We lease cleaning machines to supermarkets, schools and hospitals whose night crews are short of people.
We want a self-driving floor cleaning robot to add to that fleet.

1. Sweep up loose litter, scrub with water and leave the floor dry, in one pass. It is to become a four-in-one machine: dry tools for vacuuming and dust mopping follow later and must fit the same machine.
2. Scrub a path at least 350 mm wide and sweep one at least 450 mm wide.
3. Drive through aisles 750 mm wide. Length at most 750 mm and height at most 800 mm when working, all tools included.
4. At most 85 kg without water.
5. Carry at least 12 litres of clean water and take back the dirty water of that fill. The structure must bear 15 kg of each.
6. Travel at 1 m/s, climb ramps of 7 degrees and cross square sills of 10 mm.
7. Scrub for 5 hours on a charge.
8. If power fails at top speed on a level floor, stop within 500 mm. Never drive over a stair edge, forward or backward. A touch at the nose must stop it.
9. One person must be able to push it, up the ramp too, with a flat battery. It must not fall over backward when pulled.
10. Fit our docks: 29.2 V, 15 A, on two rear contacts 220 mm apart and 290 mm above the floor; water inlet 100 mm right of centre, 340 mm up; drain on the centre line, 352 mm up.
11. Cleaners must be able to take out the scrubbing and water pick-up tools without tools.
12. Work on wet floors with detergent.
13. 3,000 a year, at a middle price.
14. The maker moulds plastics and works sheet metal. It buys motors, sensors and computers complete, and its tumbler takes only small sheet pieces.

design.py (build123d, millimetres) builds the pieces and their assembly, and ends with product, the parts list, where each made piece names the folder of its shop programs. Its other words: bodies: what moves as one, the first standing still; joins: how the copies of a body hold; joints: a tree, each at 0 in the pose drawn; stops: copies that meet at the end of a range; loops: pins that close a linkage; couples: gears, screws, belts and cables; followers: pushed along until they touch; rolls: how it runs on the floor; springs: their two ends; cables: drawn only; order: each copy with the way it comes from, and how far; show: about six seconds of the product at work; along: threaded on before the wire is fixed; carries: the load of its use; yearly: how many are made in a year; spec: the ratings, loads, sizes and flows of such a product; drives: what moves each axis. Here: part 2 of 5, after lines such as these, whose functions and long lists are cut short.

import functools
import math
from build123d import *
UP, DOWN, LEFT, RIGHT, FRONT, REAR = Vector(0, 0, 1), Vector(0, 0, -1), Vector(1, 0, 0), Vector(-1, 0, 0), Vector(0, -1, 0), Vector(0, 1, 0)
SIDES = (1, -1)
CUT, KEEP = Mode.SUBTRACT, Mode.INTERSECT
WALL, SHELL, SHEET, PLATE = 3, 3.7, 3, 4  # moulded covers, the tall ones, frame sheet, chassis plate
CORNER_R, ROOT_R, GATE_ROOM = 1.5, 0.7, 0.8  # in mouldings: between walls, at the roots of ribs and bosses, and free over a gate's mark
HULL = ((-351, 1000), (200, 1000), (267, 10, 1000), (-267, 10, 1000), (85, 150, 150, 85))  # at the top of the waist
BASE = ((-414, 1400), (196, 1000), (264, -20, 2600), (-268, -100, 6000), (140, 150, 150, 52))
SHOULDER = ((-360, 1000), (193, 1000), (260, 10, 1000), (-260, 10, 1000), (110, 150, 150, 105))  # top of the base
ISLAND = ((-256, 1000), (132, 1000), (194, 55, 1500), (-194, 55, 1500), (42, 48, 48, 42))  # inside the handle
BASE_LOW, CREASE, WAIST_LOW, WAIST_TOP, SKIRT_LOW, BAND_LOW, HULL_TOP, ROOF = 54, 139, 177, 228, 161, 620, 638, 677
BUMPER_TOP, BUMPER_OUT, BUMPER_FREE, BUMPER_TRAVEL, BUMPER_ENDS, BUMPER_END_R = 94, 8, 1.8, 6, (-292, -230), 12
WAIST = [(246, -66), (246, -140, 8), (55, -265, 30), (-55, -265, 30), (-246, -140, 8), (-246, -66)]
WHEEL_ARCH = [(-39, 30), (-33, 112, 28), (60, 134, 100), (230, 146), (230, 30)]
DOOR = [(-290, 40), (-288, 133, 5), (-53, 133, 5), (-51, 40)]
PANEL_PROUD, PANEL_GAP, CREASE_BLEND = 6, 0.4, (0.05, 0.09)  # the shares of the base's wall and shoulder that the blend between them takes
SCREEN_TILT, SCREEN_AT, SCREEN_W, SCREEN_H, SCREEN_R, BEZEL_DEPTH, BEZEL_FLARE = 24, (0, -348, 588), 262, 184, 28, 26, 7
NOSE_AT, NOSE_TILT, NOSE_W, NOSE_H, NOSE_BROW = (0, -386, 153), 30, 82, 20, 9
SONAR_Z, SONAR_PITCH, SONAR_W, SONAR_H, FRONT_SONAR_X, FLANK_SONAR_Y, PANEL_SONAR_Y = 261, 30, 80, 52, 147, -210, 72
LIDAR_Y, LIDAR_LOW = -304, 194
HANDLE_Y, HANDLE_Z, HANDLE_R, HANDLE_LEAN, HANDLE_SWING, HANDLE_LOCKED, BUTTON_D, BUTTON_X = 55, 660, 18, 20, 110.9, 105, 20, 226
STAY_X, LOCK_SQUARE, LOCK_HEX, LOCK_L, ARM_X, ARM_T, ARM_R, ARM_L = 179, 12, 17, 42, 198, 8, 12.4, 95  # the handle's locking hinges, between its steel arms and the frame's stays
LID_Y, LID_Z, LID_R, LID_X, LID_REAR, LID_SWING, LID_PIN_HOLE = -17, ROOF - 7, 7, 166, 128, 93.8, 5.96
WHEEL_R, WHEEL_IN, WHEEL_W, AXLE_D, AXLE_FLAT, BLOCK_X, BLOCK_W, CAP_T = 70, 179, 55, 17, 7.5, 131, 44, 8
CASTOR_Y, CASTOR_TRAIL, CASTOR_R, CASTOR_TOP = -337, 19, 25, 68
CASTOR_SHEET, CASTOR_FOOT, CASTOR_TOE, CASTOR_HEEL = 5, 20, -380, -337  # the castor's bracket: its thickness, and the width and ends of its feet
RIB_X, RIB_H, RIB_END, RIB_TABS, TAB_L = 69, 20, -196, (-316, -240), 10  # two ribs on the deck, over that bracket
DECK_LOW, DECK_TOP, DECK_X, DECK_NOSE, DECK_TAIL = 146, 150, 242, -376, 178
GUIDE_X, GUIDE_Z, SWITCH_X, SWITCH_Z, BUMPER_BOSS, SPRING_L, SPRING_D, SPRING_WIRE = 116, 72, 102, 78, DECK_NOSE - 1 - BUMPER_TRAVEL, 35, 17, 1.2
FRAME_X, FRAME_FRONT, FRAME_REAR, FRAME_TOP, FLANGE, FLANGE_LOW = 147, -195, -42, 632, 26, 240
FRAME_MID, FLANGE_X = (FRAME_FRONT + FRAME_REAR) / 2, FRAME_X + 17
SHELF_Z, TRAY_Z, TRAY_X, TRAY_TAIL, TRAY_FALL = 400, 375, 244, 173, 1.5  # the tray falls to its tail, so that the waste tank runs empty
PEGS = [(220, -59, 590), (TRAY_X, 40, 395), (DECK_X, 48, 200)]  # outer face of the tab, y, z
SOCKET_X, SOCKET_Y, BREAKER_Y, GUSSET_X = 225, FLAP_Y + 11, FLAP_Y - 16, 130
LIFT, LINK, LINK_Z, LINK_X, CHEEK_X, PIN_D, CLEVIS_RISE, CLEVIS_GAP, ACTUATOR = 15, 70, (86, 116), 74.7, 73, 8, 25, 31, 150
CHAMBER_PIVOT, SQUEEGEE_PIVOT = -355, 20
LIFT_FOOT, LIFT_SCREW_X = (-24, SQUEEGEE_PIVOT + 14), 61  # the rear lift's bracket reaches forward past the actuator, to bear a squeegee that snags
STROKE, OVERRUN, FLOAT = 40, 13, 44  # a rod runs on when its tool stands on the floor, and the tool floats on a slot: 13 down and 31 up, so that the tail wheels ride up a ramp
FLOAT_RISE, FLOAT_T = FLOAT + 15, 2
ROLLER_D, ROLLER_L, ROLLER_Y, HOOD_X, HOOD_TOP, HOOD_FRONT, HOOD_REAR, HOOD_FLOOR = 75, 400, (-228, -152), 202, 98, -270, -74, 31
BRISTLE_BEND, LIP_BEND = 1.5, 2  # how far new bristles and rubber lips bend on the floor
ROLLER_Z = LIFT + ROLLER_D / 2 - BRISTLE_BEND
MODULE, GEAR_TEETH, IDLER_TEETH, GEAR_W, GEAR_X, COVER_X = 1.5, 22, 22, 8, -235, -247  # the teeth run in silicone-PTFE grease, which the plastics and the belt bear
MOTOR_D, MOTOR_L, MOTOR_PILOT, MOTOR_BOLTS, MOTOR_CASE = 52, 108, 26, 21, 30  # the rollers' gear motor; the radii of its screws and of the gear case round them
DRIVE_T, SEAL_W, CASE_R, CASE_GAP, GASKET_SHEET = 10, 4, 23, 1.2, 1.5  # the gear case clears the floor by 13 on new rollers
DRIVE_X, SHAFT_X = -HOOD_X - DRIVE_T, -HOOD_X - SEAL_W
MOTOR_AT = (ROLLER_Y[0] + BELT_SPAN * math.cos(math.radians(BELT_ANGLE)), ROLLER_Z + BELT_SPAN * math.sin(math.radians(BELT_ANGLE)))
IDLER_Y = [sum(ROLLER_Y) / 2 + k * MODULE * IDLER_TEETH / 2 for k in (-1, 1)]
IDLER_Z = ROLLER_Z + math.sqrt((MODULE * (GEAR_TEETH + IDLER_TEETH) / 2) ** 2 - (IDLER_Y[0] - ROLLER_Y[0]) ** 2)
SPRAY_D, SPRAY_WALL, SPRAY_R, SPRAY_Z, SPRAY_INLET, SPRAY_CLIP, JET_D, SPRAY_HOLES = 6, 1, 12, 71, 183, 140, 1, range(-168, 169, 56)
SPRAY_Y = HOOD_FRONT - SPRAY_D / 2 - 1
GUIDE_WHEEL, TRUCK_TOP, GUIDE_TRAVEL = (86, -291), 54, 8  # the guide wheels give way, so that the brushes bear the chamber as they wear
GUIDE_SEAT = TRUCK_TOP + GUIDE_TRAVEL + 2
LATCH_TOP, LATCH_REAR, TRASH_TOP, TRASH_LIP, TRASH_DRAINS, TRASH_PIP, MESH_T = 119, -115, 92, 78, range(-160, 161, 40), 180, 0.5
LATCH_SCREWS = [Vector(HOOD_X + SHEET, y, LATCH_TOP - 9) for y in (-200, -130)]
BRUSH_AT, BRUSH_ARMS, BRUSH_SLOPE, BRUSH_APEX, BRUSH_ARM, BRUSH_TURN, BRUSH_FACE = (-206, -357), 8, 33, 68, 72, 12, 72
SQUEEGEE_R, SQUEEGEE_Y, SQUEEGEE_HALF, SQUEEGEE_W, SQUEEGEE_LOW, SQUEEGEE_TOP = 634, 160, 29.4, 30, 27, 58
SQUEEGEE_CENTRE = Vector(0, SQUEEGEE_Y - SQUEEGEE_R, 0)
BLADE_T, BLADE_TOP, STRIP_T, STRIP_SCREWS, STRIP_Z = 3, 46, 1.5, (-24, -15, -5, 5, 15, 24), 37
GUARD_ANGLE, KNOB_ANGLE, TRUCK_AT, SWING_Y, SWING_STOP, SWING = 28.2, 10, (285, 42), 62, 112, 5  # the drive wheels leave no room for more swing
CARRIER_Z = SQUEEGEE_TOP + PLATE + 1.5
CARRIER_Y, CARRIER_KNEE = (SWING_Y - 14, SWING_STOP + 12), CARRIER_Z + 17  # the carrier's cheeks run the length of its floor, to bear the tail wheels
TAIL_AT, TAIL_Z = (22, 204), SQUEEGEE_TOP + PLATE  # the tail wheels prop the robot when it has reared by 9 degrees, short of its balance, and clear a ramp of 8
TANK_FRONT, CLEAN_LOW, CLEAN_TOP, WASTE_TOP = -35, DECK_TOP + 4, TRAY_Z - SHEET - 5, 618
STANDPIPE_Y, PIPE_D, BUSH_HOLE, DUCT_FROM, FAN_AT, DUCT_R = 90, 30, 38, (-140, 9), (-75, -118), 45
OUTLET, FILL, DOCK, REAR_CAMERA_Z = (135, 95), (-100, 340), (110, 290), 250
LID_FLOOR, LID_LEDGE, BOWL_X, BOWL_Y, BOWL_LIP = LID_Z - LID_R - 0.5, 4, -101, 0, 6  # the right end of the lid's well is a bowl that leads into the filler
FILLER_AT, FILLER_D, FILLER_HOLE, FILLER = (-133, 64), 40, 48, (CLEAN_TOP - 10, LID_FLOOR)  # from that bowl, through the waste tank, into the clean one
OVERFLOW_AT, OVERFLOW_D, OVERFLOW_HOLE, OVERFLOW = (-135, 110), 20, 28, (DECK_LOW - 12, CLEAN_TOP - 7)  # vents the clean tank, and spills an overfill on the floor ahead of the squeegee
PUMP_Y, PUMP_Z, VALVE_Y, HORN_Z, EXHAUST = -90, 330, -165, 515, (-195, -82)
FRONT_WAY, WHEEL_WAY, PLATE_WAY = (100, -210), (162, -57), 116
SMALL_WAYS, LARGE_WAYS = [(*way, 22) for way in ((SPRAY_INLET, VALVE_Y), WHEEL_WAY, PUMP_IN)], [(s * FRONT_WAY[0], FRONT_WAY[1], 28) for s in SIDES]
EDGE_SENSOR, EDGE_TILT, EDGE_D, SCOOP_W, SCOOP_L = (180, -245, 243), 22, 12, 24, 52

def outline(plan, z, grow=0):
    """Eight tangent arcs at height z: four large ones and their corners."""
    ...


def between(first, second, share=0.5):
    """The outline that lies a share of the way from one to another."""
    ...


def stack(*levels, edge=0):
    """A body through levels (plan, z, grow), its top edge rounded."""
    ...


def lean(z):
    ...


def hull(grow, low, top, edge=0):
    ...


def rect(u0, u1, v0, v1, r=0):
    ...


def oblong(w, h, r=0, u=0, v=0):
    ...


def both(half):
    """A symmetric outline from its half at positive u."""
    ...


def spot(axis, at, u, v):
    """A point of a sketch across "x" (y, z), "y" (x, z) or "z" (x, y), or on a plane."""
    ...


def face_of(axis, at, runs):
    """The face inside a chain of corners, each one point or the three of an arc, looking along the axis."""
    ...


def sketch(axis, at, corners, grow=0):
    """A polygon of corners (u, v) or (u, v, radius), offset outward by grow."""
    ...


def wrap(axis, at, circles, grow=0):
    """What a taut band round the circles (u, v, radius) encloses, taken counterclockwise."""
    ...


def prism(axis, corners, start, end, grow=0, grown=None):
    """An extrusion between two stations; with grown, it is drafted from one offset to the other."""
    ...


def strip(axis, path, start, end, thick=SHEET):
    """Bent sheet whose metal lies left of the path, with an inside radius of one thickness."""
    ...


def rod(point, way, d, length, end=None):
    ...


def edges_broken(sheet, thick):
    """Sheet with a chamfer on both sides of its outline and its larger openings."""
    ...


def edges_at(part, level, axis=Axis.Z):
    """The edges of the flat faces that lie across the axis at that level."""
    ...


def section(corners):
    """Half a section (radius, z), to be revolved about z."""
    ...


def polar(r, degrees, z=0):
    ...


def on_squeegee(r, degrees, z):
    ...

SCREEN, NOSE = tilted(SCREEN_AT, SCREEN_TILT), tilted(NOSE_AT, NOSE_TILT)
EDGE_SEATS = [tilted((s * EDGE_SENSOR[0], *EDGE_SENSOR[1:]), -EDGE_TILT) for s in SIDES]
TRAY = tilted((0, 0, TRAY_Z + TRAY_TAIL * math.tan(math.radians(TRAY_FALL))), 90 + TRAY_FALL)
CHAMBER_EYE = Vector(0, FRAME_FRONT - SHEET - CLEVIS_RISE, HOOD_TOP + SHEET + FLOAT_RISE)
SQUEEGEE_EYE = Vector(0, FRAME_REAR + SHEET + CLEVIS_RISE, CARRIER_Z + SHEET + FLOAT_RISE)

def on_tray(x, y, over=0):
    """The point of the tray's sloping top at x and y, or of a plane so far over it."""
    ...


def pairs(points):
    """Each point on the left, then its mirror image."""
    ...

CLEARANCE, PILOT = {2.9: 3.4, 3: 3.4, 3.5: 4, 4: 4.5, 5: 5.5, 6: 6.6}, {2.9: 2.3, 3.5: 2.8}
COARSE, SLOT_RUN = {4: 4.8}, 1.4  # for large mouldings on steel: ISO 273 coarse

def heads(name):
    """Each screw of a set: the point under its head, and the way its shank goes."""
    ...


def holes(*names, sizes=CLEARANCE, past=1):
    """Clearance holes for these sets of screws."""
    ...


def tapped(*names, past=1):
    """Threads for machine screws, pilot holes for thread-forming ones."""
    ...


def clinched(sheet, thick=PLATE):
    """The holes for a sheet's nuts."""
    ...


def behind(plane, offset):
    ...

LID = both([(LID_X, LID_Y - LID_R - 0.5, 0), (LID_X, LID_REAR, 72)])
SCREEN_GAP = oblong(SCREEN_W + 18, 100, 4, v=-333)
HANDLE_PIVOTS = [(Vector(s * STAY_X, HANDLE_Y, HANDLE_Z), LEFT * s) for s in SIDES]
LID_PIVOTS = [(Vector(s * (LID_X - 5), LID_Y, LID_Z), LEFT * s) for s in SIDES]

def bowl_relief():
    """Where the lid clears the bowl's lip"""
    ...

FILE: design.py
def make_lid(drilled=True):
    with BuildPart() as lid:
        add(prism("z", LID, LID_FLOOR, ROOF, -0.6, -0.9))
        extrude(sketch("x", 0, [(LID_Y - LID_R, LID_Z - LID_R, LID_R - 0.01), (LID_Y + 30, LID_Z - LID_R), (LID_Y + 32, LID_FLOOR), (200, LID_FLOOR), (200, ROOF), (LID_Y - LID_R, ROOF, LID_R - 0.01)]), 200, both=True, mode=KEEP)
        add(prism("z", [(x, max(y, LID_Y - LID_R + 1), r) for x, y, r in LID], LID_FLOOR - 1, ROOF - WALL, -3.2, -3.7), mode=CUT)
        fillet(edges_at(lid, ROOF - WALL), CORNER_R)
        rib = both([(0.7, ROOF - 9, 0), (0.85, ROOF - WALL, ROOT_R), (2, ROOF - WALL, 0), (2, ROOF - 2, 0)])
        add([prism("y", [(x + u, v, r) for u, v, r in rib], LID_Y - 3, LID_REAR - 3) for x in (-60, 60)])
        add(bowl_relief(), mode=CUT)
        add(prism("z", oblong(60, 16, 5, v=LID_REAR), LID_FLOOR - 1, ROOF + 1, 0, 0.4), mode=CUT)  # finger notch
        if drilled:
            add([rod(p - way, way, 6.3, 8) for p, way in LID_PIVOTS], mode=CUT)
    return lid.part


def handle_body(grow):
    low, top = HANDLE_Z - HANDLE_R, HANDLE_Z + HANDLE_R
    with BuildPart() as body:
        add(hull(grow, low + grow, top + grow, edge=17 + grow))
        add(stack((ISLAND, low - 5, -0.3 - grow), (ISLAND, top + 1, 0.8 - grow)), mode=CUT)
        if grow < -1:  # the hollow's corners
            chamfer(body.edges(Select.NEW).group_by(Axis.Z)[-1], CORNER_R)
        add(prism("z", SCREEN_GAP, low - 5, top + 1, -grow, 0.8 - grow), mode=CUT)  # clears the screen
        if grow < -1:
            fillet(body.edges(Select.NEW).filter_by_position(Axis.Z, top + grow - 5, top), CORNER_R)
    return body.part


def handle_room(grow):
    low, top = HANDLE_Z - HANDLE_R - 9, HANDLE_Z + HANDLE_R - 2 + grow
    return handle_body(grow - WALL) & prism("x", [(-400, low), (HANDLE_Y + 15 + grow, low), (HANDLE_Y + 12 + grow, top - 8), (HANDLE_Y + 4, top - 1.5), (HANDLE_Y - 4, top), (-400, top)], -300, 300)


def make_handle(drilled=True):
    low, top, tail = HANDLE_Z - HANDLE_R, HANDLE_Z + HANDLE_R, HANDLE_Y + HANDLE_R
    with BuildPart() as handle:
        add(handle_body(0))
        extrude(sketch("x", 0, [(-400, low), (tail, low, HANDLE_R - 0.01), (tail, top, HANDLE_R - 0.01), (-400, top)]), 300, both=True, mode=KEEP)
        add(handle_room(0), mode=CUT)
        for point, way in heads("handle arms"):
            add(rod(point + way * ARM_R, way, 7.4, HANDLE_R, 8) & handle_body(-1.5))
            add(rod(point + way * ARM_R, way, PILOT[3.5] + 0.1, 13.6, PILOT[3.5] - 0.15), mode=CUT)
        if drilled:
            add([rod(p, way, LOCK_HEX + 0.5, 30) + rod(p + way * 20, way, BUTTON_D + 0.5, 33) for p, way in HANDLE_PIVOTS], mode=CUT)
    return handle.part


def make_handle_arm(drilled=True):
    """Takes the hand's moment from the hinge into the handle; the origin lies on the pivot, and z runs along it."""
    with BuildPart() as lever:
        with BuildSketch():
            Circle(ARM_R)
            add(sketch("z", 0, [(0, -ARM_R), (0, 6), (-24, 6), (-40, 0), (-ARM_L, 0, 2), (-ARM_L, -ARM_R, 2)]))
            RegularPolygon(LOCK_HEX / 2 + 0.1, 6, major_radius=False, mode=CUT)
        extrude(amount=ARM_T)
        if drilled:
            add([rod(point, REAR, CLEARANCE[3.5], ARM_R) for point in ARM_HOLES], mode=CUT)
    return lever.part


ARM_HOLES = [Vector(point.Y - HANDLE_Y, -ARM_R, ARM_T / 2) for point, way in heads("handle arms")[::2]]
NOSE_WINDOW = oblong(NOSE_W, NOSE_H, 9.5)


def nose_scoop(grow):
    mouth = sketch("y", -425, oblong(NOSE_W + 34, 36, 16, v=NOSE_AT[2] + 4), -grow)
    return Solid.make_loft([sketch(NOSE, grow, NOSE_WINDOW, 1.5 - grow).outer_wire(), mouth.outer_wire()], ruled=True)


@functools.cache
def base_body(grow):
    low, crease, top = outline(BASE, BASE_LOW + grow, grow), outline(BASE, CREASE + grow / 2, grow - 1.5), outline(SHOULDER, WAIST_LOW + grow, grow)
    start, end = between(crease, low, CREASE_BLEND[0]), between(crease, top, CREASE_BLEND[1])
    with BuildPart() as body:
        add([Solid.make_loft([low, start], ruled=True), Solid.make_loft([start, between(between(start, end), crease), end]), Solid.make_loft([end, top], ruled=True)])
        fillet(body.faces().sort_by(Axis.Z)[-1].edges(), 9 + grow)
        loft([sketch(NOSE, grow, NOSE_WINDOW, NOSE_BROW + grow), sketch("y", -355, oblong(NOSE_W + 58, 42, 19, v=NOSE_AT[2]), grow)], ruled=True)  # the brow round the window
        add(nose_scoop(grow), mode=CUT)
    return body.part


BASE_OPENING = both([(246, 182, 140), (240, -62), (240, -137, 8), (53, -259, 20)][::-1])
BASE_GATES = [(0, BASE_OPENING[k][1], WAIST_LOW) for k in (0, 3)] + pairs([(BASE_OPENING[1][0], -90, WAIST_LOW)])
BUMPER_GAP = [(-450, 40), (-450, BUMPER_TOP + 1), (-304, BUMPER_TOP + 1, 3), (-303, 40)]


def make_base_cover():
    with BuildPart() as cover:
        add(base_body(0) - base_body(-WALL))
        add(prism("z", BASE_OPENING, WAIST_LOW - 6, WAIST_LOW + 1), mode=CUT)
        add([rod(gate, DOWN, 9, GATE_ROOM, 8.6) for gate in BASE_GATES], mode=CUT)  # sink the gate marks
        for point, way in heads("base cover"):  # posts that stand on the chassis
            add([rod(point + way * WALL, way, 22, WALL), rod(point + way * 5, way, 10.4, WAIST_LOW - DECK_TOP - 2, 9.6)])
        extrude(sketch("x", 0, WHEEL_ARCH), 300, both=True, mode=CUT)
        extrude(sketch("x", 0, BUMPER_GAP), 300, both=True, mode=CUT)
        extrude(sketch("x", 200, DOOR), 100, mode=CUT)
        add(prism("y", oblong(NOSE_W - 6, 13, 6, v=NOSE_AT[2]), -400, -370), mode=CUT)
        add([rod(point + way * WALL, way, COARSE[4], WAIST_LOW - DECK_TOP, COARSE[4] + 0.6) for point, way in heads("base cover")], mode=CUT)
    return cover.part


MAGNETS = [(-243, 123), (-86, 123)]


def make_roller_door():
    with BuildPart() as door:
        extrude(sketch("x", 200, DOOR, -0.6), 100)
        add(stack((BASE, BASE_LOW, 0), (BASE, CREASE, -1.5)), mode=KEEP)
        add(stack((BASE, BASE_LOW - 1, -WALL), (BASE, CREASE + 1, -WALL - 1.5)), mode=CUT)
        for y, z in MAGNETS:
            add(rod((DECK_X + 0.5, y, z), LEFT, 16, 30, 17) & stack((BASE, BASE_LOW, -1.5), (BASE, CREASE, -3)))
            fillet(door.edges(Select.NEW), ROOT_R)
            add([rod((DECK_X, y, z), LEFT, 12.1, 3), rod((DECK_X, y, z), LEFT, 11, 30, 10) & stack((BASE, BASE_LOW, -WALL - 0.3), (BASE, CREASE, -WALL - 1.8))], mode=CUT)
    return door.part


def bumper_body(grow):
    out = BUMPER_OUT + grow
    return stack((BASE, BASE_LOW - grow - 1.5, out - 6 - grow / 2), (BASE, BASE_LOW + 4 - grow / 2, out), (BASE, BUMPER_TOP - 7 + grow / 2, out), (BASE, BUMPER_TOP + grow + 0.5, out - 7 - grow / 2))


BUMPER_ROOM = [(-244, -340), (-238, -378, 20), (-214, -392, 25), (-180, -388, 20), (-140, -388, 40), (0, -391), (140, -386, 60), (212, -350)]  # behind its ribs
BUMPER_RIBS, BUMPER_RIB_END = (BASE_LOW + 6, BUMPER_TOP - 9), -355


def bumper_room():
    """The hollow round the two ribs that bear a knock on a corner"""
    (low, top), end = BUMPER_RIBS, BUMPER_RIB_END
    with BuildPart() as room:
        add(bumper_body(-WALL) & prism("x", rect(-430, end, 40, 110), -300, 300))
        add([prism("x", [(-430, z - 1.3), (end, z - 0.65), (end, z + 0.65), (-430, z + 1.3)], -300, 300) for z in BUMPER_RIBS], mode=CUT)
        fillet(room.edges(Select.NEW).filter_by(lambda e: (e @ 0.5).Y < end - 1), ROOT_R)
        add([bumper_body(-WALL) & prism("x", rect(end, 0, 40, 110), -300, 300), prism("z", BUMPER_ROOM, low - 2, top + 2)])
        add([stack((BASE, a, BUMPER_FREE), (BASE, b, BUMPER_FREE)) for a, b in ((40, low - 2), (top + 2, 110))])
    return room.part


def make_bumper():
    with BuildPart() as bumper:
        add(bumper_body(0))
        add(prism("y", rect(-7, 7, BASE_LOW - 1.5, BASE_LOW + 1), BASE[0][0], BASE[0][0] - 4.2))  # gate tab
        left, right = [prism("x", rect(-450, end, BASE_LOW - 2, BUMPER_TOP + 1, BUMPER_END_R), 0, 300 * s) for end, s in zip(BUMPER_ENDS, SIDES)]
        add(left + right, mode=KEEP)
        add(bumper_room(), mode=CUT)
        for s in SIDES:  # posts for the guide screws and springs
            post = rod((s * GUIDE_X, BUMPER_BOSS, GUIDE_Z), FRONT, 12.4, 45, 13.4) + rod((s * GUIDE_X, DECK_NOSE - SPRING_L, GUIDE_Z), FRONT, 18, 12, 18.4)
            post = post.fillet(ROOT_R, edges_at(post, DECK_NOSE - SPRING_L, Axis.Y).sort_by(SortBy.LENGTH)[:1])
            add(post & bumper_body(-1.5))
            fillet(bumper.edges(Select.NEW), ROOT_R)
            add(rod((s * GUIDE_X, BUMPER_BOSS, GUIDE_Z), FRONT, 6.48, 31, 5.85), mode=CUT)
    return bumper.part


SPEAKER_AT = (-135, -278)
WAIST_PLAN, WAIST_SIDE = WAIST[1:-1] + [(-246, 0), (246, 0)], [(-400, 170), (WAIST[0][1] - 5, 170), (WAIST[0][1], 240), (-400, 240)]  # its rear edge leans 4 degrees, where the mould shuts off


def waist_room(grow):
    return prism("z", WAIST_PLAN, WAIST_LOW + (WALL if grow else 0), WAIST_TOP + WALL + 1, grow, grow + 1.2)


def scoop(seat, grow):
    """A pocket in the ceiling, from which a sensor looks ahead and down"""
    x, y, z = seat.origin
    apex, mouth = spot(seat, 0, 0, SCOOP_W / 2), Vector(x, y - SCOOP_L, WAIST_TOP)
    pocket = prism("z", oblong(SCOOP_W, 3 * SCOOP_L, 0, x, y), WAIST_TOP, z + SCOOP_W, grow + 0.5, grow - 0.5)
    return (pocket & behind(Plane(apex, LEFT, Vector(LEFT).cross(apex - mouth)), grow)) - behind(seat, -grow)


def make_waist_cover(drilled=True):
    with BuildPart() as cover:
        extrude(Face(outline(HULL, WAIST_TOP, -SHELL - 0.8)), WALL, dir=UP)  # the ceiling of the lidar's slot
        add(waist_room(0) & behind(Plane.XY, WAIST_TOP + 1))
        fillet(cover.edges(Select.NEW), CORNER_R)
        room = waist_room(-WALL)
        add(room.fillet(ROOT_R, edges_at(room, WAIST_LOW + WALL)), mode=CUT)
        floor = prism("z", WAIST_PLAN, WAIST_LOW - 1, WAIST_LOW + WALL + 1, -WALL - 1)
        add(floor - [rod(point + UP * 3, way, 24, 9) for point, way in heads("base cover")], mode=CUT)  # leaves four feet
        extrude(sketch("x", 0, WAIST_SIDE), 300, both=True, mode=KEEP)
        add(rod((0, LIDAR_Y, WAIST_TOP - 1), UP, 49, 6), mode=CUT)
        add([prism("z", oblong(3, 28 - abs(k), 1.2, SPEAKER_AT[0] + k, SPEAKER_AT[1]), WAIST_TOP - 1, WAIST_TOP + 5) for k in range(-12, 13, 6)], mode=CUT)
        add([scoop(seat, WALL) for seat in EDGE_SEATS])
        fillet(cover.edges(Select.NEW).group_by(Axis.Z)[-1], CORNER_R)
        for pocket in (scoop(seat, 0) for seat in EDGE_SEATS):
            add(pocket.fillet(CORNER_R, pocket.edges().filter_by(lambda e: (e @ 0.5).Z > WAIST_TOP + 1)), mode=CUT)
        add(holes("base cover", sizes=COARSE) + holes("lidar"), mode=CUT)
        if drilled:
            add([rod(seat.origin, -seat.z_dir, EDGE_D + 0.2, WALL) for seat in EDGE_SEATS], mode=CUT)
    return cover.part


# ---------------------------------------------------------------- frame

DECK_BEND = DECK_X - 2 * PLATE
DECK_PLAN = both([(56, -350, 4), (56, CASTOR_TOE), (GUIDE_X - 26, CASTOR_TOE), (GUIDE_X - 26, DECK_NOSE + 11), (GUIDE_X + 26, DECK_NOSE + 11), (168, DECK_NOSE + 11, 20), (226, -290, 60),
                  (DECK_BEND - 3, -219), (DECK_BEND - 3, -68), (DECK_X, -68), (DECK_X, 70, 60), (170, 158, 60), (89, DECK_TAIL - 11), (34, DECK_TAIL - 11), (34, 108, 20)])


def make_chassis(brushed=True):
    with BuildPart() as deck:
        extrude(sketch("z", DECK_LOW, DECK_PLAN), PLATE)
        for y, z in MAGNETS:  # tabs for the door's magnets, ahead of the latch plate and behind it
            add(strip("y", [(200, DECK_LOW), (DECK_X - PLATE, DECK_LOW), (DECK_X - PLATE, z - 7)], y - 13, y + 13, PLATE))
        extrude(sketch("z", DECK_LOW, rect(200, DECK_X, -140, -106, 6)), PLATE)
        extrude(sketch("z", DECK_LOW, rect(-DECK_X, -200, -140, -60, 6)), PLATE)
        for s in SIDES:
            add(strip("x", [(DECK_NOSE + PLATE, 60), (DECK_NOSE + PLATE, DECK_LOW), (-340, DECK_LOW)], s * (GUIDE_X - 22), s * (GUIDE_X + 22), PLATE))  # bumper guides
            add(strip("x", [(150, DECK_LOW), (DECK_TAIL, DECK_LOW), (DECK_TAIL, 206)], s * 55, s * 85, PLATE))  # carry the rear shell
            add(rod((s * GUIDE_X, DECK_NOSE - 1, GUIDE_Z), REAR, 8, 6), mode=CUT)
        add([rod((s * SWITCH_X, DECK_NOSE - 1, SWITCH_Z), REAR, 8, 6) for s in SIDES], mode=CUT)
        for eye in (CHAMBER_EYE, SQUEEGEE_EYE):
            extrude(sketch("z", DECK_LOW, rect(-54, 28, eye.Y - 19, eye.Y + 19 + 12 * (eye.Y < -100), 5)), PLATE, mode=CUT)
        add([rod((x, y, DECK_LOW), UP, d, PLATE) for x, y, d in ((*EXHAUST, 38), (*OUTLET, 32), (*OVERFLOW_AT, OVERFLOW_HOLE), *SMALL_WAYS, *LARGE_WAYS)], mode=CUT)
        add([prism("z", oblong(PLATE + 0.4, TAB_L + 0.4, 0, s * RIB_X, y), DECK_LOW, DECK_TOP) for s in SIDES for y in RIB_TABS], mode=CUT)
        add(holes("axle blocks", "castor bracket", "lift bracket", "brush bracket") + tapped("base cover", "rear shell", "upper seats", "strainer", "drop sensors") + clinched("Chassis"), mode=CUT)
    return edges_broken(deck.part, PLATE) if brushed else deck.part


def make_bumper_gusset():
    """Welded behind a bumper guide, it leads a knock into the deck."""
    nose = DECK_NOSE + PLATE
    with BuildPart() as gusset:
        extrude(sketch("x", -PLATE / 2, [(nose, GUIDE_Z - 6), (nose + 6, GUIDE_Z - 6), (nose + 70, DECK_LOW - 6), (nose + 70, DECK_LOW), (nose + 8, DECK_LOW), (nose, DECK_LOW - 8)]), PLATE)
    return gusset.part


def make_deck_rib():
    """Welded on the deck, in which two tabs locate it; it spreads the castor's knock at a sill."""
    toe, top = CASTOR_TOE + 2, DECK_TOP + RIB_H
    with BuildPart() as rib:
        extrude(sketch("x", -PLATE / 2, [(toe, DECK_TOP), (RIB_END, DECK_TOP), (RIB_END, DECK_TOP + 4), (RIB_END - 74, top, 20), (toe + 24, top, 10), (toe, DECK_TOP + 3)]), PLATE)
        add([prism("x", oblong(TAB_L, PLATE, 0, y, DECK_TOP - 1.5), -PLATE / 2, PLATE / 2) for y in RIB_TABS])
    return rib.part

def make_frame_side():
    """The left one; the right one is the same piece, turned round."""
    x, front, rear, out = FRAME_X, FRAME_FRONT, FRAME_REAR, FRAME_X + FLANGE
    with BuildPart() as side:
        half = [(48, DECK_TOP + 9), (48, FLANGE_LOW - 4), (rear - FRAME_MID - 9, FLANGE_LOW - 4), (rear - FRAME_MID - 9, FRAME_TOP - 9)]
        extrude(sketch("x", x, [(FRAME_MID + u, v) for u, v in both(half)]), SHEET)
        add(strip("z", [(out, rear), (x, rear), (x, front), (out, front)], FLANGE_LOW, FRAME_TOP - 12))
        add(strip("y", [(x, 200), (x, DECK_TOP), (out, DECK_TOP)], FRAME_MID - 48, FRAME_MID + 48))
        add(strip("y", [(out, FRAME_TOP), (x, FRAME_TOP), (x, 580)], FRAME_MID - 58, FRAME_MID + 58))
        add([prism("x", oblong(74, top - low, 10, FRAME_MID, (low + top) / 2), x - 1, x + 4) for low, top in ((366, 442), (488, 564))], mode=CUT)
        add(holes("frame feet", "left of shelf") + tapped("wheel driver", "pump", "valve") + clinched("Frame side"), mode=CUT)
    return side.part


def peg_hole(peg, side):
    return rod((side * (peg[0] + 1), *peg[1:]), RIGHT * side, 12, SHEET + 2)


LEVEL_SENSORS, SENSOR_D, SENSOR_HOLE, SENSOR_L = [(198, 180), (-186, WASTE_TOP - 49)], 12, 20, 17  # clean tank low at 1.6 litres; waste tank full at 13.3, 31 under the intake's mouth


def make_bulkhead():
    y, (top_x, top_y, top_z), (low_x, low_y, low_z) = FRAME_REAR, PEGS[0], PEGS[2]
    half = [(low_x - 9, DECK_TOP), (low_x - 9, low_z + 22), (low_x - 4, low_z + 22), (top_x - 2, top_z - 40, 10), (top_x - 9, top_z - 22), (top_x - 9, FRAME_TOP - 4, 8)]
    with BuildPart() as wall:
        extrude(sketch("y", y, both(half)), SHEET)
        for s in SIDES:  # tabs for the side panels' grommets
            tabs = [strip("z", [(200, y), (low_x, y), (low_x, low_y + 16)], low_z - 16, low_z + 16),
                    strip("z", [(190, y), (top_x - SHEET, y), (top_x - SHEET, top_y - 14)], top_z - 16, top_z + 16)]
            add(tabs if s > 0 else [t.mirror(Plane.YZ) for t in tabs])
            add([peg_hole(PEGS[0], s), peg_hole(PEGS[2], s)], mode=CUT)
        add([rod((x, y - 1, z), REAR, SENSOR_HOLE + 12, 5) for x, z in LEVEL_SENSORS], mode=CUT)
        add(prism("y", rect(-138, -90, WASTE_TOP + 5, 640, 4), y - 1, y + 4), mode=CUT)  # for the duct; its sill stands above the tank's roof
        add(holes("bulkhead", "tray") + tapped("socket brackets") + clinched("Bulkhead"), mode=CUT)
    return wall.part


BOARD_POSTS = [(point.X, point.Z) for name in ("power board", "control board") for point, way in heads(name)]


def make_front_plate():
    y = FRAME_FRONT - SHEET
    with BuildPart() as plate:
        extrude(sketch("y", y, rect(-FRAME_X - FLANGE, FRAME_X + FLANGE, FLANGE_LOW, FRAME_TOP - 12, 6)), SHEET)
        add([prism("y", oblong(48, 100, 6, s * PLATE_WAY, z), y - 1, y + 4) for s in SIDES for z in (395, 530)], mode=CUT)  # cable ways
        add([rod((x, y - 1, z), REAR, 3, 5) for x, z in BOARD_POSTS], mode=CUT)
        add(holes("front plate") + clinched("Front plate"), mode=CUT)
    return plate.part


FAN_FEET = [Vector(*FAN_AT, SHELF_Z) + polar(46, 120 * k) for k in range(3)]


def make_shelf():
    with BuildPart() as shelf:
        add(strip("y", [(FRAME_X, SHELF_Z - 28), (FRAME_X, SHELF_Z), (-FRAME_X, SHELF_Z), (-FRAME_X, SHELF_Z - 28)], FRAME_MID - 68, FRAME_MID + 68))
        add([rod(foot, DOWN, CLEARANCE[6], SHEET) for foot in FAN_FEET] + [rod((*FAN_AT, SHELF_Z), DOWN, 56, SHEET)], mode=CUT)
        add(tapped("computer") + clinched("Shelf"), mode=CUT)
    return shelf.part


def make_top_plate():
    with BuildPart() as plate:
        extrude(Face(outline(HULL, FRAME_TOP, lean(FRAME_TOP) - 7)), SHEET, dir=UP)
        extrude(sketch("z", FRAME_TOP, both([(FRAME_X + 2, -228, 30), (FRAME_X + 2, -30, 6), (172, -18, 6), (172, 74, 20), (140, 128, 30)])), SHEET, mode=CUT)  # shelf and battery lift out through it
        extrude(sketch("z", FRAME_TOP, oblong(SCREEN_W + 34, 60, 6, v=-321)), SHEET, mode=CUT)  # clears the screen's seat
        add(holes("top plate", "stays") + tapped("top cover", "light band"), mode=CUT)
    return plate.part


def make_left_stay():
    """Screwed through the top plate into the frame side, it reaches back to the handle's hinge."""
    x, low, front, heel = STAY_X - PLATE, FRAME_TOP + SHEET, FRAME_MID + 4, -30
    bend, top = low + 2 * PLATE + 1, HANDLE_Z + 4
    with BuildPart() as stay:
        add(strip("y", [(FLANGE_X - 10, low), (STAY_X, low), (STAY_X, bend + 2)], front, heel, PLATE))
        extrude(sketch("x", x, [(front, bend), (heel + 5, bend), (heel + 5, low + 2), (HANDLE_Y + ARM_R, low + 2, 8), (HANDLE_Y + ARM_R, HANDLE_Z + ARM_R, 10), (HANDLE_Y - 16, HANDLE_Z + ARM_R, 10),
                                (HANDLE_Y - 40, top, 10), (-70, top, 10), (front, bend + 5)]), PLATE)
        extrude(sketch("x", x, oblong(LOCK_SQUARE + 0.2, LOCK_SQUARE + 0.2, 0, HANDLE_Y, HANDLE_Z)), PLATE, mode=CUT)
        add(holes("stays"), mode=CUT)
    return stay.part


def make_right_stay():
    with BuildPart() as stay:
        add(make_left_stay().mirror(Plane.YZ))
    return stay.part


def make_tank_tray():
    y, across = FRAME_REAR + SHEET, Plane(TRAY.origin, LEFT, -TRAY.y_dir)
    top, under = [[(k, on_tray(0, k, over).Z) for k in run] for run, over in (((0, y), 0), ((130, TRAY_TAIL), -SHEET))]
    with BuildPart() as tray:
        extrude(sketch(TRAY, -SHEET, both([(TRAY_X - 9, y + 9), (TRAY_X - 9, 85, 30), (168, 152, 40), (89, TRAY_TAIL - 9)])), SHEET)
        add(strip("x", top + [(y, TRAY_Z - 28)], -218, 218))
        add(strip(across, [(-TRAY_X, 30), (-TRAY_X, -SHEET), (TRAY_X, -SHEET), (TRAY_X, 30)], -60, 20))
        add([strip("x", under + [(TRAY_TAIL, 404)], s * 55, s * 85) for s in SIDES])
        add(prism(TRAY, rect(-26, 26, STANDPIPE_Y - 26, 220, 25), 0, -SHEET), mode=CUT)  # for the standpipe and the drain
        add([rod(on_tray(*FILLER_AT), -TRAY.z_dir, FILLER_HOLE + 16, SHEET)] + [peg_hole(PEGS[1], s) for s in SIDES], mode=CUT)
        add(tapped("rear shell") + clinched("Tank tray"), mode=CUT)
    return tray.part


def make_socket_bracket():
    """The left one, turned upside down for the right."""
    with BuildPart() as bracket:
        add(strip("z", [(SOCKET_X, BREAKER_Y - 13), (SOCKET_X, FRAME_REAR), (SOCKET_X - 27, FRAME_REAR)], SONAR_Z - 20, SONAR_Z + 20))
        add([rod((SOCKET_X + 1, y, SONAR_Z), RIGHT, d, 5) for y, d in ((SOCKET_Y, 20.3), (BREAKER_Y, 12.3))] + holes("socket brackets"), mode=CUT)
    return bracket.part


def axle_holes(y):
    return [rod((-CHEEK_X - 1, y, z), LEFT, PIN_D + 0.2, 2 * CHEEK_X + 2) for z in LINK_Z]


def make_castor_bracket():
    x, top = CHEEK_X, DECK_LOW - CASTOR_SHEET
    with BuildPart() as bracket:
        add(strip("y", [(-x - CASTOR_FOOT, top), (-x, top), (-x, CASTOR_TOP), (x, CASTOR_TOP), (x, top), (x + CASTOR_FOOT, top)], CASTOR_TOE, CASTOR_Y + 31, CASTOR_SHEET))
        extrude(sketch("x", 0, [(CASTOR_HEEL, 160), (CASTOR_HEEL, 88, 6), (-322, 88, 6), (-300, 79), (-300, 160)]), 120, both=True, mode=CUT)  # room for the links' webs
        add(axle_holes(CHAMBER_PIVOT) + clinched("Castor bracket", CASTOR_SHEET), mode=CUT)
    return bracket.part


def make_lift_bracket():
    (front, rear), low, neck, notch = LIFT_FOOT, LINK_Z[0] - 14, DECK_LOW - 12, LIFT_SCREW_X - 10
    with BuildPart() as bracket:
        add(strip("y", [(CHEEK_X, low), (CHEEK_X, DECK_LOW), (-CHEEK_X, DECK_LOW), (-CHEEK_X, low)], front, rear))
        extrude(sketch("x", 0, [(front, DECK_LOW), (front, neck, 6), (SQUEEGEE_PIVOT - 8, low, 12), (rear, low, 12), (rear, DECK_LOW)]), CHEEK_X, both=True, mode=KEEP)
        extrude(sketch("z", DECK_LOW, rect(-notch, notch, front - 10, SQUEEGEE_PIVOT - 14, 6)), -SHEET, mode=CUT)  # for the actuator
        add(axle_holes(SQUEEGEE_PIVOT) + clinched("Lift bracket"), mode=CUT)
    return bracket.part


def make_brush_bracket():
    x, y = BRUSH_AT
    with BuildPart() as bracket:
        add(strip("y", [(x - 22, BRUSH_FACE - SHEET), (-168, BRUSH_FACE - SHEET), (-168, DECK_LOW - SHEET), (-144, DECK_LOW - SHEET)], y - 21, y + 34))
        extrude(sketch("x", -260, [(y - 22, 100), (y, 128), (y, 150), (y - 22, 150)]), 130, mode=CUT)
        add([rod((x, y, BRUSH_FACE), DOWN, 20.2, SHEET)] + holes("brush motor") + clinched("Brush bracket"), mode=CUT)
    return bracket.part


BLOCK_TOP, SADDLE_R = DECK_LOW - WHEEL_R, AXLE_D / 2 + 0.05
BLOCK_SECTION = both([(SADDLE_R, SADDLE_R, SADDLE_R - 0.01), (SADDLE_R, -7, 0.5), (25, -7, 1), (25, 18, 10), (34, BLOCK_TOP - 20, 10), (34, BLOCK_TOP, 1)])
BLOCK_VOID = both([(16, 19, 6), (19, BLOCK_TOP - 9, 6)])


def make_axle_block():
    """A length of extrusion; its origin lies on the wheel's axis."""
    with BuildPart() as block:
        extrude(sketch("x", 0, BLOCK_SECTION), BLOCK_W)
        extrude(sketch("x", 0, BLOCK_VOID), BLOCK_W, mode=CUT)
        add([hole.moved(Location((-BLOCK_X, 0, -WHEEL_R))) for hole in tapped("axle blocks", "axle caps", past=3.5)], mode=CUT)
    return block.part


def make_axle_cap():
    """Bears on the axle's flat, half a millimetre short of the block."""
    with BuildPart() as cap:
        extrude(sketch("z", -AXLE_FLAT - CAP_T, rect(0, BLOCK_W, -28, 28, 4)), CAP_T)
        add([hole.moved(Location((-BLOCK_X, 0, -WHEEL_R))) for hole in holes("axle caps")], mode=CUT)
    return cap.part


# ---------------------------------------------------------------- lifts


def make_link():
    """Two arms and a web; the origin lies on the fixed axle and the arms point along y."""
    out, top = LINK_X + SHEET, 19
    with BuildPart() as link:
        add(strip("y", [(out, 0), (out, top), (-out, top), (-out, 0)], LINK / 2 - 10, LINK / 2 + 10))
        for s in SIDES:
            extrude(wrap("x", min(s * out, s * LINK_X), [(0, 0, 9), (LINK, 0, 9)]), SHEET)
        add([rod((-out, y, 0), LEFT, 10, 2 * out) for y in (0, LINK)], mode=CUT)
    return link.part


AXLE_GROOVE, AXLE_END, AXLE_R, GROOVE_R, GROOVE_W = LINK_X + 5.3, LINK_X + 8.8, PIN_D / 2 - 0.02, 3.5, 0.95  # grooves for DIN 6799 clips


def make_link_axle():
    groove = [(AXLE_R, AXLE_GROOVE + GROOVE_W), (GROOVE_R, AXLE_GROOVE + GROOVE_W), (GROOVE_R, AXLE_GROOVE), (AXLE_R, AXLE_GROOVE)]
    half = [(0, AXLE_END), (AXLE_R - 0.5, AXLE_END), (AXLE_R, AXLE_END - 0.5), *groove]
    with BuildPart() as axle:
        revolve(section(half + [(r, -z) for r, z in half[::-1]]), Axis.Z)
    return axle.part


def make_clevis(rise=CLEVIS_RISE, thick=SHEET):
    """The origin lies on the pin, which runs along x; the foot faces down."""
    x, foot = CLEVIS_GAP / 2 + SHEET, -rise
    with BuildPart() as clevis:
        add(strip("y", [(-x, 0), (-x, foot), (x, foot), (x, 0)], -11, 11, thick))
        add([rod((s * x, 0, 0), RIGHT * s, 22, thick) for s in SIDES])
        extrude(sketch("z", foot, oblong(18, 54, 5)), thick)
        add([rod((-x, 0, 0), LEFT, PIN_D + 0.2, 2 * x)] + [rod((0, s * 19, foot), UP, CLEARANCE[5], thick) for s in SIDES], mode=CUT)
    return clevis.part


def make_floating_clevis():
    """The tool hangs in the top of the slot."""
    with BuildPart() as clevis:
        add(make_clevis(FLOAT_RISE, FLOAT_T))
        extrude(wrap("x", 0, [(0, z, PIN_D / 2 + 0.2) for z in (0, -FLOAT)]), CLEVIS_GAP, both=True, mode=CUT)
    return clevis.part


def make_chamber_bracket():
    y = CHAMBER_PIVOT + LINK
    with BuildPart() as bracket:
        add(strip("y", [(-CHEEK_X, 120), (-CHEEK_X, HOOD_TOP), (CHEEK_X, HOOD_TOP), (CHEEK_X, 120)], -236, -184))
        extrude(sketch("z", HOOD_TOP, rect(-14, 14, -252, -230, 4)), SHEET)
        for s in SIDES:
            extrude(sketch("x", min(s * CHEEK_X, s * (CHEEK_X - SHEET)), [(y - 12, 75, 10), (y + 11, 75, 10), (-247, HOOD_TOP + 10, 3), (-184, HOOD_TOP + 10), (-184, 120), (y - 12, 129, 10)]), SHEET)
        add(axle_holes(y) + holes("chamber bracket") + clinched("Chamber bracket"), mode=CUT)
    return bracket.part


def make_carrier():
    (front, rear), y, top = CARRIER_Y, SQUEEGEE_PIVOT + LINK, LINK_Z[1] + 14
    cheek = [(front, CARRIER_Z), (front, CARRIER_KNEE, 4), (y - 14, CARRIER_KNEE + 6, 8), (y - 14, top, 13), (y + 14, top, 13), (rear, CARRIER_KNEE, 10), (rear, CARRIER_Z)]
    with BuildPart() as carrier:
        add(strip("y", [(-CHEEK_X, top), (-CHEEK_X, CARRIER_Z), (CHEEK_X, CARRIER_Z), (CHEEK_X, top)], front, rear))
        extrude(sketch("x", 0, cheek), CHEEK_X, both=True, mode=KEEP)
        extrude(sketch("z", CARRIER_Z, both([(18, SQUEEGEE_EYE.Y - 28, 6), (24, 18, 30), (60, front)])), SHEET)
        add(axle_holes(y) + clinched("Carrier") + [rod((0, k, CARRIER_Z), UP, 6.2, SHEET) for k in (SWING_Y, SWING_STOP)], mode=CUT)
    return carrier.part


def make_slide_pad():
    with BuildPart() as pad:
        extrude(sketch("z", SQUEEGEE_TOP + PLATE, both([(30, SWING_Y - 12, 8), (58, SWING_STOP + 11, 8)])), 1.5)
        add([rod((0, k, SQUEEGEE_TOP), UP, 8.2, 9) for k in (SWING_Y, SWING_STOP)], mode=CUT)
    return pad.part


KNOBS = [on_squeegee(SQUEEGEE_R, s * KNOB_ANGLE, SQUEEGEE_TOP + PLATE) for s in SIDES]


def make_swing_plate():
    knob, reach, play = KNOBS[0], SWING_STOP - SWING_Y, 0.4
    with BuildPart() as plate:
        extrude(sketch("z", SQUEEGEE_TOP, both([(24, SWING_Y - 15, 12), (knob.X + 18, knob.Y - 24, 14), (knob.X + 18, knob.Y + 15, 8), (30, knob.Y + 15, 8), (30, SWING_STOP + 22, 10)])), PLATE)
        ends = [Vector(0, SWING_Y) + polar(reach, 90 + s * (SWING - math.degrees(play / reach))) for s in SIDES]
        extrude(wrap("z", SQUEEGEE_TOP, [(p.X, p.Y, PIN_D / 2 + play + 0.03) for p in ends]), PLATE, mode=CUT)  # its ends stop the swing
        add(rod((0, SWING_Y, SQUEEGEE_TOP), UP, 8.2, PLATE), mode=CUT)
        for k in KNOBS:  # slots open to the rear: a squeegee that snags slips out from under its knobs
            extrude(wrap("z", SQUEEGEE_TOP, [(k.X, k.Y + run, CLEARANCE[6] / 2) for run in (0, 20)]), PLATE, mode=CUT)
    return plate.part


TAIL_TRUCKS = [Vector(s * TAIL_AT[0], TAIL_AT[1], TAIL_Z) for s in SIDES]


def make_tail_plate():
    """Clamped on the swing plate by the knobs, it reaches round the hose; it comes off with the squeegee."""
    (x, y), knob = TAIL_AT, KNOBS[0]
    with BuildPart() as plate:
        extrude(sketch("z", TAIL_Z, both([(26, SQUEEGEE_Y + 24, 14), (66, knob.Y - 18, 10), (knob.X + 16, knob.Y - 18, 12), (knob.X + 16, knob.Y + 14, 14), (x + 14, y + 12, 14)])), PLATE)
        add([rod(point, UP, CLEARANCE[6], PLATE) for point in KNOBS + TAIL_TRUCKS], mode=CUT)
    return plate.part


# ---------------------------------------------------------------- brush chamber


TRASH_PLAN, TRASH_Y = rect(-198, HOOD_X + 2, HOOD_REAR - 39, HOOD_REAR - 3, 5), HOOD_REAR - 20


def make_hood(brushed=True):
    front, rear, top = HOOD_FRONT, HOOD_REAR, HOOD_TOP
    with BuildPart() as hood:  # its rear lip carries the trash box
        add(strip("x", [(rear - 32, HOOD_FLOOR - SHEET), (rear, HOOD_FLOOR - SHEET), (rear, top), (front + 22, top), (front, top - 22), (front, 36)], 9 - HOOD_X, HOOD_X - 9))
        add(strip("y", [(-HOOD_X, 129), (-HOOD_X, top - SHEET), (HOOD_X, top - SHEET), (HOOD_X, LATCH_TOP)], -228, -90))
        for s in SIDES:  # feet for the guide wheels
            x = s * GUIDE_WHEEL[0]
            extrude(sketch("y", front - 1, rect(x - 17, x + 17, 30, GUIDE_SEAT + 6.5)), 5, mode=CUT)
            add(strip("x", [(front + SHEET, GUIDE_SEAT + 7), (front + SHEET, GUIDE_SEAT), (GUIDE_WHEEL[1] - 12, GUIDE_SEAT)][::-1], x - 13, x + 13))
            add(rod((x, GUIDE_WHEEL[1], GUIDE_SEAT), UP, 10.5, SHEET), mode=CUT)
        add([prism("z", oblong(10, 14, 3, x, TRASH_Y), HOOD_FLOOR - SHEET, HOOD_FLOOR) for x in TRASH_DRAINS] + [rod((TRASH_PIP, TRASH_Y, HOOD_FLOOR), DOWN, 7, SHEET)], mode=CUT)
        add(tapped("spray bar", "lower seats") + clinched("Hood"), mode=CUT)
        add([rod(heads("chamber clevis")[0][0], DOWN, 11, 12), prism("x", [(-232, 90), (-232, 102), (-252, 102), (-258, 92), (-251, 85)], -5.5, 5.5)], mode=CUT)  # clear the clevis's nuts
    return edges_broken(hood.part, SHEET) if brushed else hood.part


BEARING_SEAT, MOTOR_HOLE = 21.99, 5.5  # N7 for a 6900 bearing; the motor slides on its screws to tighten the belt
CAP_SEAT, COVER_SEAT = (21.91, 10), (15.94, 5)  # diameter and depth, bored after moulding, for a 6900 and a 688 bearing; both still grip when 70 K warmer
CLIP_GROOVE = (23, 1.1, CAP_SEAT[1] - 6)  # DIN 472, 22 x 1: diameter, width, and the depth of the flank next to the bearing


def make_drive_plate():
    with BuildPart() as plate:
        extrude(wrap("x", DRIVE_X, [(ROLLER_Y[0], ROLLER_Z, CASE_R + 1), (HOOD_REAR - 10, HOOD_FLOOR + 6, 10), (HOOD_REAR - 16, 113, 16), (*MOTOR_AT, MOTOR_CASE + 1)]), DRIVE_T)
        add([rod((DRIVE_X, y, ROLLER_Z), LEFT, BEARING_SEAT, DRIVE_T) for y in ROLLER_Y] + [rod((DRIVE_X, y, IDLER_Z), LEFT, 6, DRIVE_T) for y in IDLER_Y] + [rod((DRIVE_X, *MOTOR_AT), LEFT, MOTOR_PILOT + 1.5, DRIVE_T)], mode=CUT)
        add(holes("drive plate") + holes("roller motor", sizes={4: MOTOR_HOLE}) + tapped("gear cover", past=4), mode=CUT)
    return plate.part


COVER_PLAN = [(ROLLER_Y[0], ROLLER_Z, CASE_R), (ROLLER_Y[1], ROLLER_Z, CASE_R), (-148, 89, 13), (*MOTOR_AT, MOTOR_CASE)]


def make_gear_cover(stock=0):
    out = COVER_X - WALL
    with BuildPart() as cover:
        loft([wrap("x", DRIVE_X - CASE_GAP, COVER_PLAN), wrap("x", out, COVER_PLAN, -0.7)], ruled=True)
        fillet(cover.faces().sort_by(Axis.X)[0].edges(), 2)
        loft([wrap("x", DRIVE_X + 1, COVER_PLAN, -2.5), wrap("x", COVER_X, COVER_PLAN, -3.2)], ruled=True, mode=CUT)
        fillet(edges_at(cover, COVER_X, Axis.X), CORNER_R)
        add([rod((out + 1, y, ROLLER_Z), RIGHT, 22, 6, 21) for y in ROLLER_Y] + [rod((out + 1, y, IDLER_Z), RIGHT, 12, 6, 11.4) for y in IDLER_Y])
        fillet(cover.edges(Select.NEW), ROOT_R)
        add([rod((COVER_X - 1, point.Y, point.Z), LEFT, 9.8, DRIVE_X - COVER_X + 1, 8.8) for point, way in heads("gear cover")])
        add([rod((COVER_X, y, ROLLER_Z), RIGHT, d, deep) for y in ROLLER_Y for d, deep in ((COVER_SEAT[0] - stock, COVER_SEAT[1]), (12.6, 5.8))], mode=CUT)
        add([rod((COVER_X, IDLER_Y[0], IDLER_Z), RIGHT, 6.05, 5.6), prism("x", oblong(6.8, 6.05, 3, IDLER_Y[1], IDLER_Z), COVER_X - 5.6, COVER_X)], mode=CUT)  # a hole and a slot locate it on the idlers' pins
        add([rod(point, way, 4.4, 39, 5.1) for point, way in heads("gear cover")], mode=CUT)
    return cover.part


def make_cover_gasket():
    with BuildPart() as gasket:  # squeezed by a fifth when the cover's bosses meet the plate
        extrude(wrap("x", DRIVE_X, COVER_PLAN, 0.7), -GASKET_SHEET)
        extrude(wrap("x", DRIVE_X, COVER_PLAN, -3.3), -GASKET_SHEET, mode=CUT)
    return gasket.part


def teeth(count, z):
    """An involute spur gear with a tooth on +x and 0.2 of backlash."""
    pitch, base = MODULE * count / 2, MODULE * count / 2 * math.cos(math.radians(20))
    root, tip = pitch - 1.25 * MODULE, pitch + MODULE
    involute = lambda r: math.degrees(math.tan(a := math.acos(min(base / r, 1))) - a)
    half = lambda r: 90 / count - math.degrees(0.1 / pitch) + involute(pitch) - involute(r)
    start, runs = max(base, root), []
    for k in range(count):
        flank = lambda s, radii: [polar(r, 360 * k / count + s * half(r)) for r in radii]
        runs += [flank(-1, [root]), flank(-1, [start, (start + tip) / 2, tip]), flank(1, [tip, (start + tip) / 2, start]), flank(1, [root])]
    return face_of("z", z, runs)


def make_roller_gear():
    with BuildPart() as gear:
        extrude(teeth(GEAR_TEETH, 0), GEAR_W)
        add(rod((0, 0, 0), UP, 24, GEAR_W - 3.5, 23.6), mode=CUT)
        add([rod((0, 0, 0), UP, 16.6, GEAR_W, 17), rod((0, 0, GEAR_W), UP, 13, 3.6, 12.8)])
        add([rod((0, 0, 0), UP, 10.05, 12), prism("z", oblong(20, 3.1), 0, 3.4)], mode=CUT)  # the slot sits over the cross pin
    return gear.part


IDLER_BUSH, IDLER_HUB = (10, 16), 3.7  # a sintered bush, centred under the teeth; it stands proud of the hub's gate mark and takes the thrust


def make_idler_gear():
    with BuildPart() as gear:
        extrude(teeth(IDLER_TEETH, 0), GEAR_W)
        add(rod((0, 0, 0), UP, 24, GEAR_W - 3.5, 23.6), mode=CUT)
        add([rod((0, 0, GEAR_W), DOWN, 16, IDLER_BUSH[1] - IDLER_HUB, 15.6), rod((0, 0, GEAR_W), UP, 16, IDLER_HUB - GATE_ROOM, 15.8)])
        add(rod((0, 0, -30), UP, IDLER_BUSH[0], 50), mode=CUT)
    return gear.part


SHAFT_PINS, SHAFT_SHOULDER = (-10 - SEAL_W, SHAFT_X - GEAR_X + 1.7), SHAFT_X - COVER_X
SHAFT_OUTER = [(3.6, SHAFT_SHOULDER + 5), (3.99, SHAFT_SHOULDER + 4.6), (3.99, SHAFT_SHOULDER), (4.6, SHAFT_SHOULDER), (5.005, SHAFT_SHOULDER - 0.4), (5.005, 0)]  # the 688 slides off with the cover; k5 for the 6900
FLAT_Z, FLAT_R, FLAT_W = DRIVE_T - SEAL_W + 17.5, 4.5, 8  # for the pulley's set screw
SHAFT_INNER = [(4.7, -22 - SEAL_W), (5.48, -21 - SEAL_W), (5.48, -2.2 - SEAL_W), (5.98, -0.3 - SEAL_W), (5.98, 0)]  # the seal's lips clear the cross hole, and ride up a cone of 15 degrees onto their land
STUB = [(4.2, -17), (4.99, -16), (4.99, -5.2), (6, -5.2), (6, 0)]  # a roller floats 2.3 between this shoulder and its drive pin


def make_roller_shaft():
    """The origin lies on the shoulder between seal and bearing; z points outward."""
    with BuildPart() as shaft:
        revolve(section([(0, SHAFT_INNER[0][1]), *SHAFT_INNER, *SHAFT_OUTER[::-1], (0, SHAFT_OUTER[0][1])]), Axis.Z)
        add([rod((-7, 0, z), LEFT, 3, 14) for z in SHAFT_PINS], mode=CUT)
        extrude(sketch("x", FLAT_R, oblong(12, FLAT_W, v=FLAT_Z)), 2, mode=CUT)
    return shaft.part


KEY_W = 5


def roller_cap(hub, deep):
    """A plug for the roller's tube, flush with its end at z = 0."""
    with BuildPart() as cap:
        revolve(section([(0, 0), (23, 0), (23, -2), (20, -2), (19.83, -19), (19.4, -20), (0, -20)]), Axis.Z)
        add([prism("z", oblong(3.4, KEY_W - 0.2, 0, s * 21.2), -2, -7.5, 0, -0.06) for s in SIDES])  # lugs in the tube's notches
        add(rod((0, 0, -20), UP, 35.4, 17, 34.8) - rod((0, 0, -20), UP, hub, 17, hub + 0.6), mode=CUT)
        fillet(edges_at(cap, -3), 1.2)
        add(rod((0, 0, -deep), DOWN, hub + 1, 20), mode=CUT)
    return cap.part


def make_drive_cap():
    with BuildPart() as cap:
        add(roller_cap(16.6, 20))
        add(prism("z", oblong(26, 8, 2), -15, -2, 0, 0.2))
        add([rod((0, 0, 0), DOWN, 11.45, 20, 11.05), rod((0, 0, 0), DOWN, 13.6, 1.6, 11.2), prism("z", oblong(21, 3.2, 1), 0, -11, 0.1, 0)], mode=CUT)  # the slot takes the drive pin
    return cap.part


def make_idler_cap(stock=0):
    groove, wide, deep = CLIP_GROOVE
    with BuildPart() as cap:
        add(roller_cap(28, CAP_SEAT[1] + 3))
        add([rod((0, 0, 0), DOWN, CAP_SEAT[0] - stock / 2, CAP_SEAT[1], CAP_SEAT[0] - stock if stock else None), rod((0, 0, 0), DOWN, 23, 0.8, 21.4), rod((0, 0, 0), DOWN, 18, 21)], mode=CUT)
        if not stock:
            add(rod((0, 0, -deep), UP, groove, wide), mode=CUT)
    return cap.part


def make_stub():
    with BuildPart() as stub:
        revolve(section([(2.5, STUB[0][1]), *STUB, (2.5, 0)]), Axis.Z)  # tapped M5
    return stub.part


def make_latch_plate():
    with BuildPart() as plate:
        extrude(sketch("x", HOOD_X, [(-282, 29, 4), (LATCH_REAR, 29, 4), (LATCH_REAR, LATCH_TOP, 8), (-214, LATCH_TOP, 8), (-230, 98), (-282, 62, 10)]), SHEET)
        add([rod(p, RIGHT, CLEARANCE[5], SHEET) for p in LATCH_SCREWS] + holes("stubs") + tapped("skirt"), mode=CUT)
    return plate.part


def skirt_piece(x, corners, thick):
    with BuildPart() as piece:
        extrude(sketch("x", x, corners), thick)
        add(holes("skirt"), mode=CUT)
    return piece.part


def make_skirt():
    """The trash box is drawn out over its tail."""
    low, tail = LIFT - LIP_BEND / 2, HOOD_FLOOR - 1
    return skirt_piece(HOOD_X + SHEET, [(-268, low, 2), (-90, low, 2), (-90, tail, 2), (LATCH_REAR, tail, 2), (LATCH_REAR, 43, 2), (-268, 43, 2)], BLADE_T)


def make_skirt_strip():
    return skirt_piece(HOOD_X + SHEET + BLADE_T, rect(-268, LATCH_REAR, 29, 43, 2), STRIP_T)


def trash_window():
    """The rear roller throws litter over its lip."""
    return prism("y", both([(190, TRASH_LIP, 4), (191.5, TRASH_TOP + 5)]), HOOD_REAR - 45, HOOD_REAR - 30)


def make_trash_box():
    """For coarse litter. It is lifted off its pip and drawn out by its tab, while the rollers stay in."""
    with BuildPart() as box:
        add(prism("z", TRASH_PLAN, HOOD_FLOOR, TRASH_TOP, -2.3, -1.2))
        add(prism("z", rect(HOOD_X - 1, HOOD_X + 24, TRASH_Y - 1, TRASH_Y + 1, 0.6), TRASH_TOP - 36, TRASH_TOP, -0.25, 0.25))
        add(rod((TRASH_PIP, TRASH_Y, HOOD_FLOOR), DOWN, 5, 1.5, 4.6))
        add(prism("z", TRASH_PLAN, HOOD_FLOOR + 2, TRASH_TOP + 1, -4.3, -3.2), mode=CUT)
        add(trash_window(), mode=CUT)
        add([prism("z", oblong(2.5, 14, 1, x + k, TRASH_Y), HOOD_FLOOR, HOOD_FLOOR + 2) for x in TRASH_DRAINS for k in (-2.5, 2.5)], mode=CUT)  # water runs out, ahead of the squeegee
    return box.part


def mesh(corners, z):
    """Woven PP with openings of 0.3, welded over a floor's slots, so that water passes and grit stays"""
    with BuildPart() as cloth:
        extrude(sketch("z", z, corners), MESH_T)
    return cloth.part


def make_trash_mesh():
    return mesh(oblong(2 * TRASH_DRAINS[-1] + 18, 22, 3, v=TRASH_Y), HOOD_FLOOR + 2)


SPRAY_PATH = [Vector(p) for p in ((-SPRAY_INLET, SPRAY_Y, SPRAY_Z), (SPRAY_INLET, SPRAY_Y, SPRAY_Z), (SPRAY_INLET, SPRAY_Y, HOOD_TOP + 14), (SPRAY_INLET, -225, HOOD_TOP + 14))]


def make_spray_bar():
    """A tube along the hood's front; its jets wet the floor ahead of the leading roller."""
    with BuildPart() as bar:
        with BuildLine() as path:
            FilletPolyline(*SPRAY_PATH, radius=SPRAY_R)
        with BuildSketch(Plane(SPRAY_PATH[0], z_dir=LEFT)):
            Circle(SPRAY_D / 2)
            Circle(SPRAY_D / 2 - SPRAY_WALL, mode=CUT)
        sweep(path=path.wire())
        add([rod((x, SPRAY_Y, SPRAY_Z), DOWN, JET_D, SPRAY_D) for x in SPRAY_HOLES], mode=CUT)
    return bar.part


def arm(k):
    """Where the k-th arm of the side brush starts, and its way."""
    return Vector(0, 0, BRUSH_APEX), polar(math.cos(math.radians(BRUSH_SLOPE)), 360 / BRUSH_ARMS * k, -math.sin(math.radians(BRUSH_SLOPE)))


HUB_TOP, HUB_R, TUFT_HOLE = BRUSH_FACE - 7, 30, 13
HUB_WAIST = BRUSH_APEX - HUB_R * math.tan(math.radians(BRUSH_SLOPE))  # where the arms leave it


def make_brush_hub(drilled=True):
    top = HUB_TOP
    with BuildPart() as hub:
        revolve(section([(0, top), (16, top), (HUB_R - 0.5, top - 9, 3), (HUB_R, HUB_WAIST), (HUB_R - 0.2, top - 20), (0, top - 20)]), Axis.Z)
        add([rod(start + way * 24, way, 6, BRUSH_ARM - 24) for start, way in map(arm, range(BRUSH_ARMS))])
        revolve(section([(6.6, top - 16), (7, top - 3), (15, top - 3), (HUB_R - 3.4, top - 10.8), (HUB_R - 2.8, top - 21), (0, top - 21), (0, top - 16)]), Axis.Z, mode=CUT)
        add(rod((0, 0, top), DOWN, 8.2, 13, 7.96) - prism("z", rect(3.1, 6, -5, 5), top - 14, top + 1, 0.12, -0.02), mode=CUT)  # flat for the motor's shaft
        add(rod((0, 0, top), DOWN, CLEARANCE[3], 20), mode=CUT)
        if drilled:
            add([rod(start + way * BRUSH_ARM, -way, 3.5, TUFT_HOLE) for start, way in map(arm, range(BRUSH_ARMS))], mode=CUT)
    return hub.part

# ---------------------------------------------------------------- squeegee

GUARDS = [on_squeegee(SQUEEGEE_R - 1, s * GUARD_ANGLE, SQUEEGEE_TOP) for s in SIDES]
SQUEEGEE_AXIS = Axis(SQUEEGEE_CENTRE, UP)


def arc_of(corners, half):
    """A section (radius, z) swept about the squeegee's centre, half degrees to each side."""
    return Solid.revolve(sketch(Plane(SQUEEGEE_CENTRE, polar(1, 90 - half), polar(1, -half)), 0, corners), 2 * half, SQUEEGEE_AXIS)


def squeegee_plan(grow, half):
    inner, outer = SQUEEGEE_R - SQUEEGEE_W / 2 - grow, SQUEEGEE_R + SQUEEGEE_W / 2 + grow
    half += math.degrees(grow / SQUEEGEE_R)
    return [[on_squeegee(r, s * a, 0) for a in (-half, 0, half)] for r, s in ((inner, 1), (outer, -1))]


def across(degrees):
    """The plane that cuts the squeegee square at that angle: u outward from its middle line, v up."""
    return Plane(on_squeegee(SQUEEGEE_R, degrees, 0), polar(1, 90 - degrees), polar(1, -degrees))
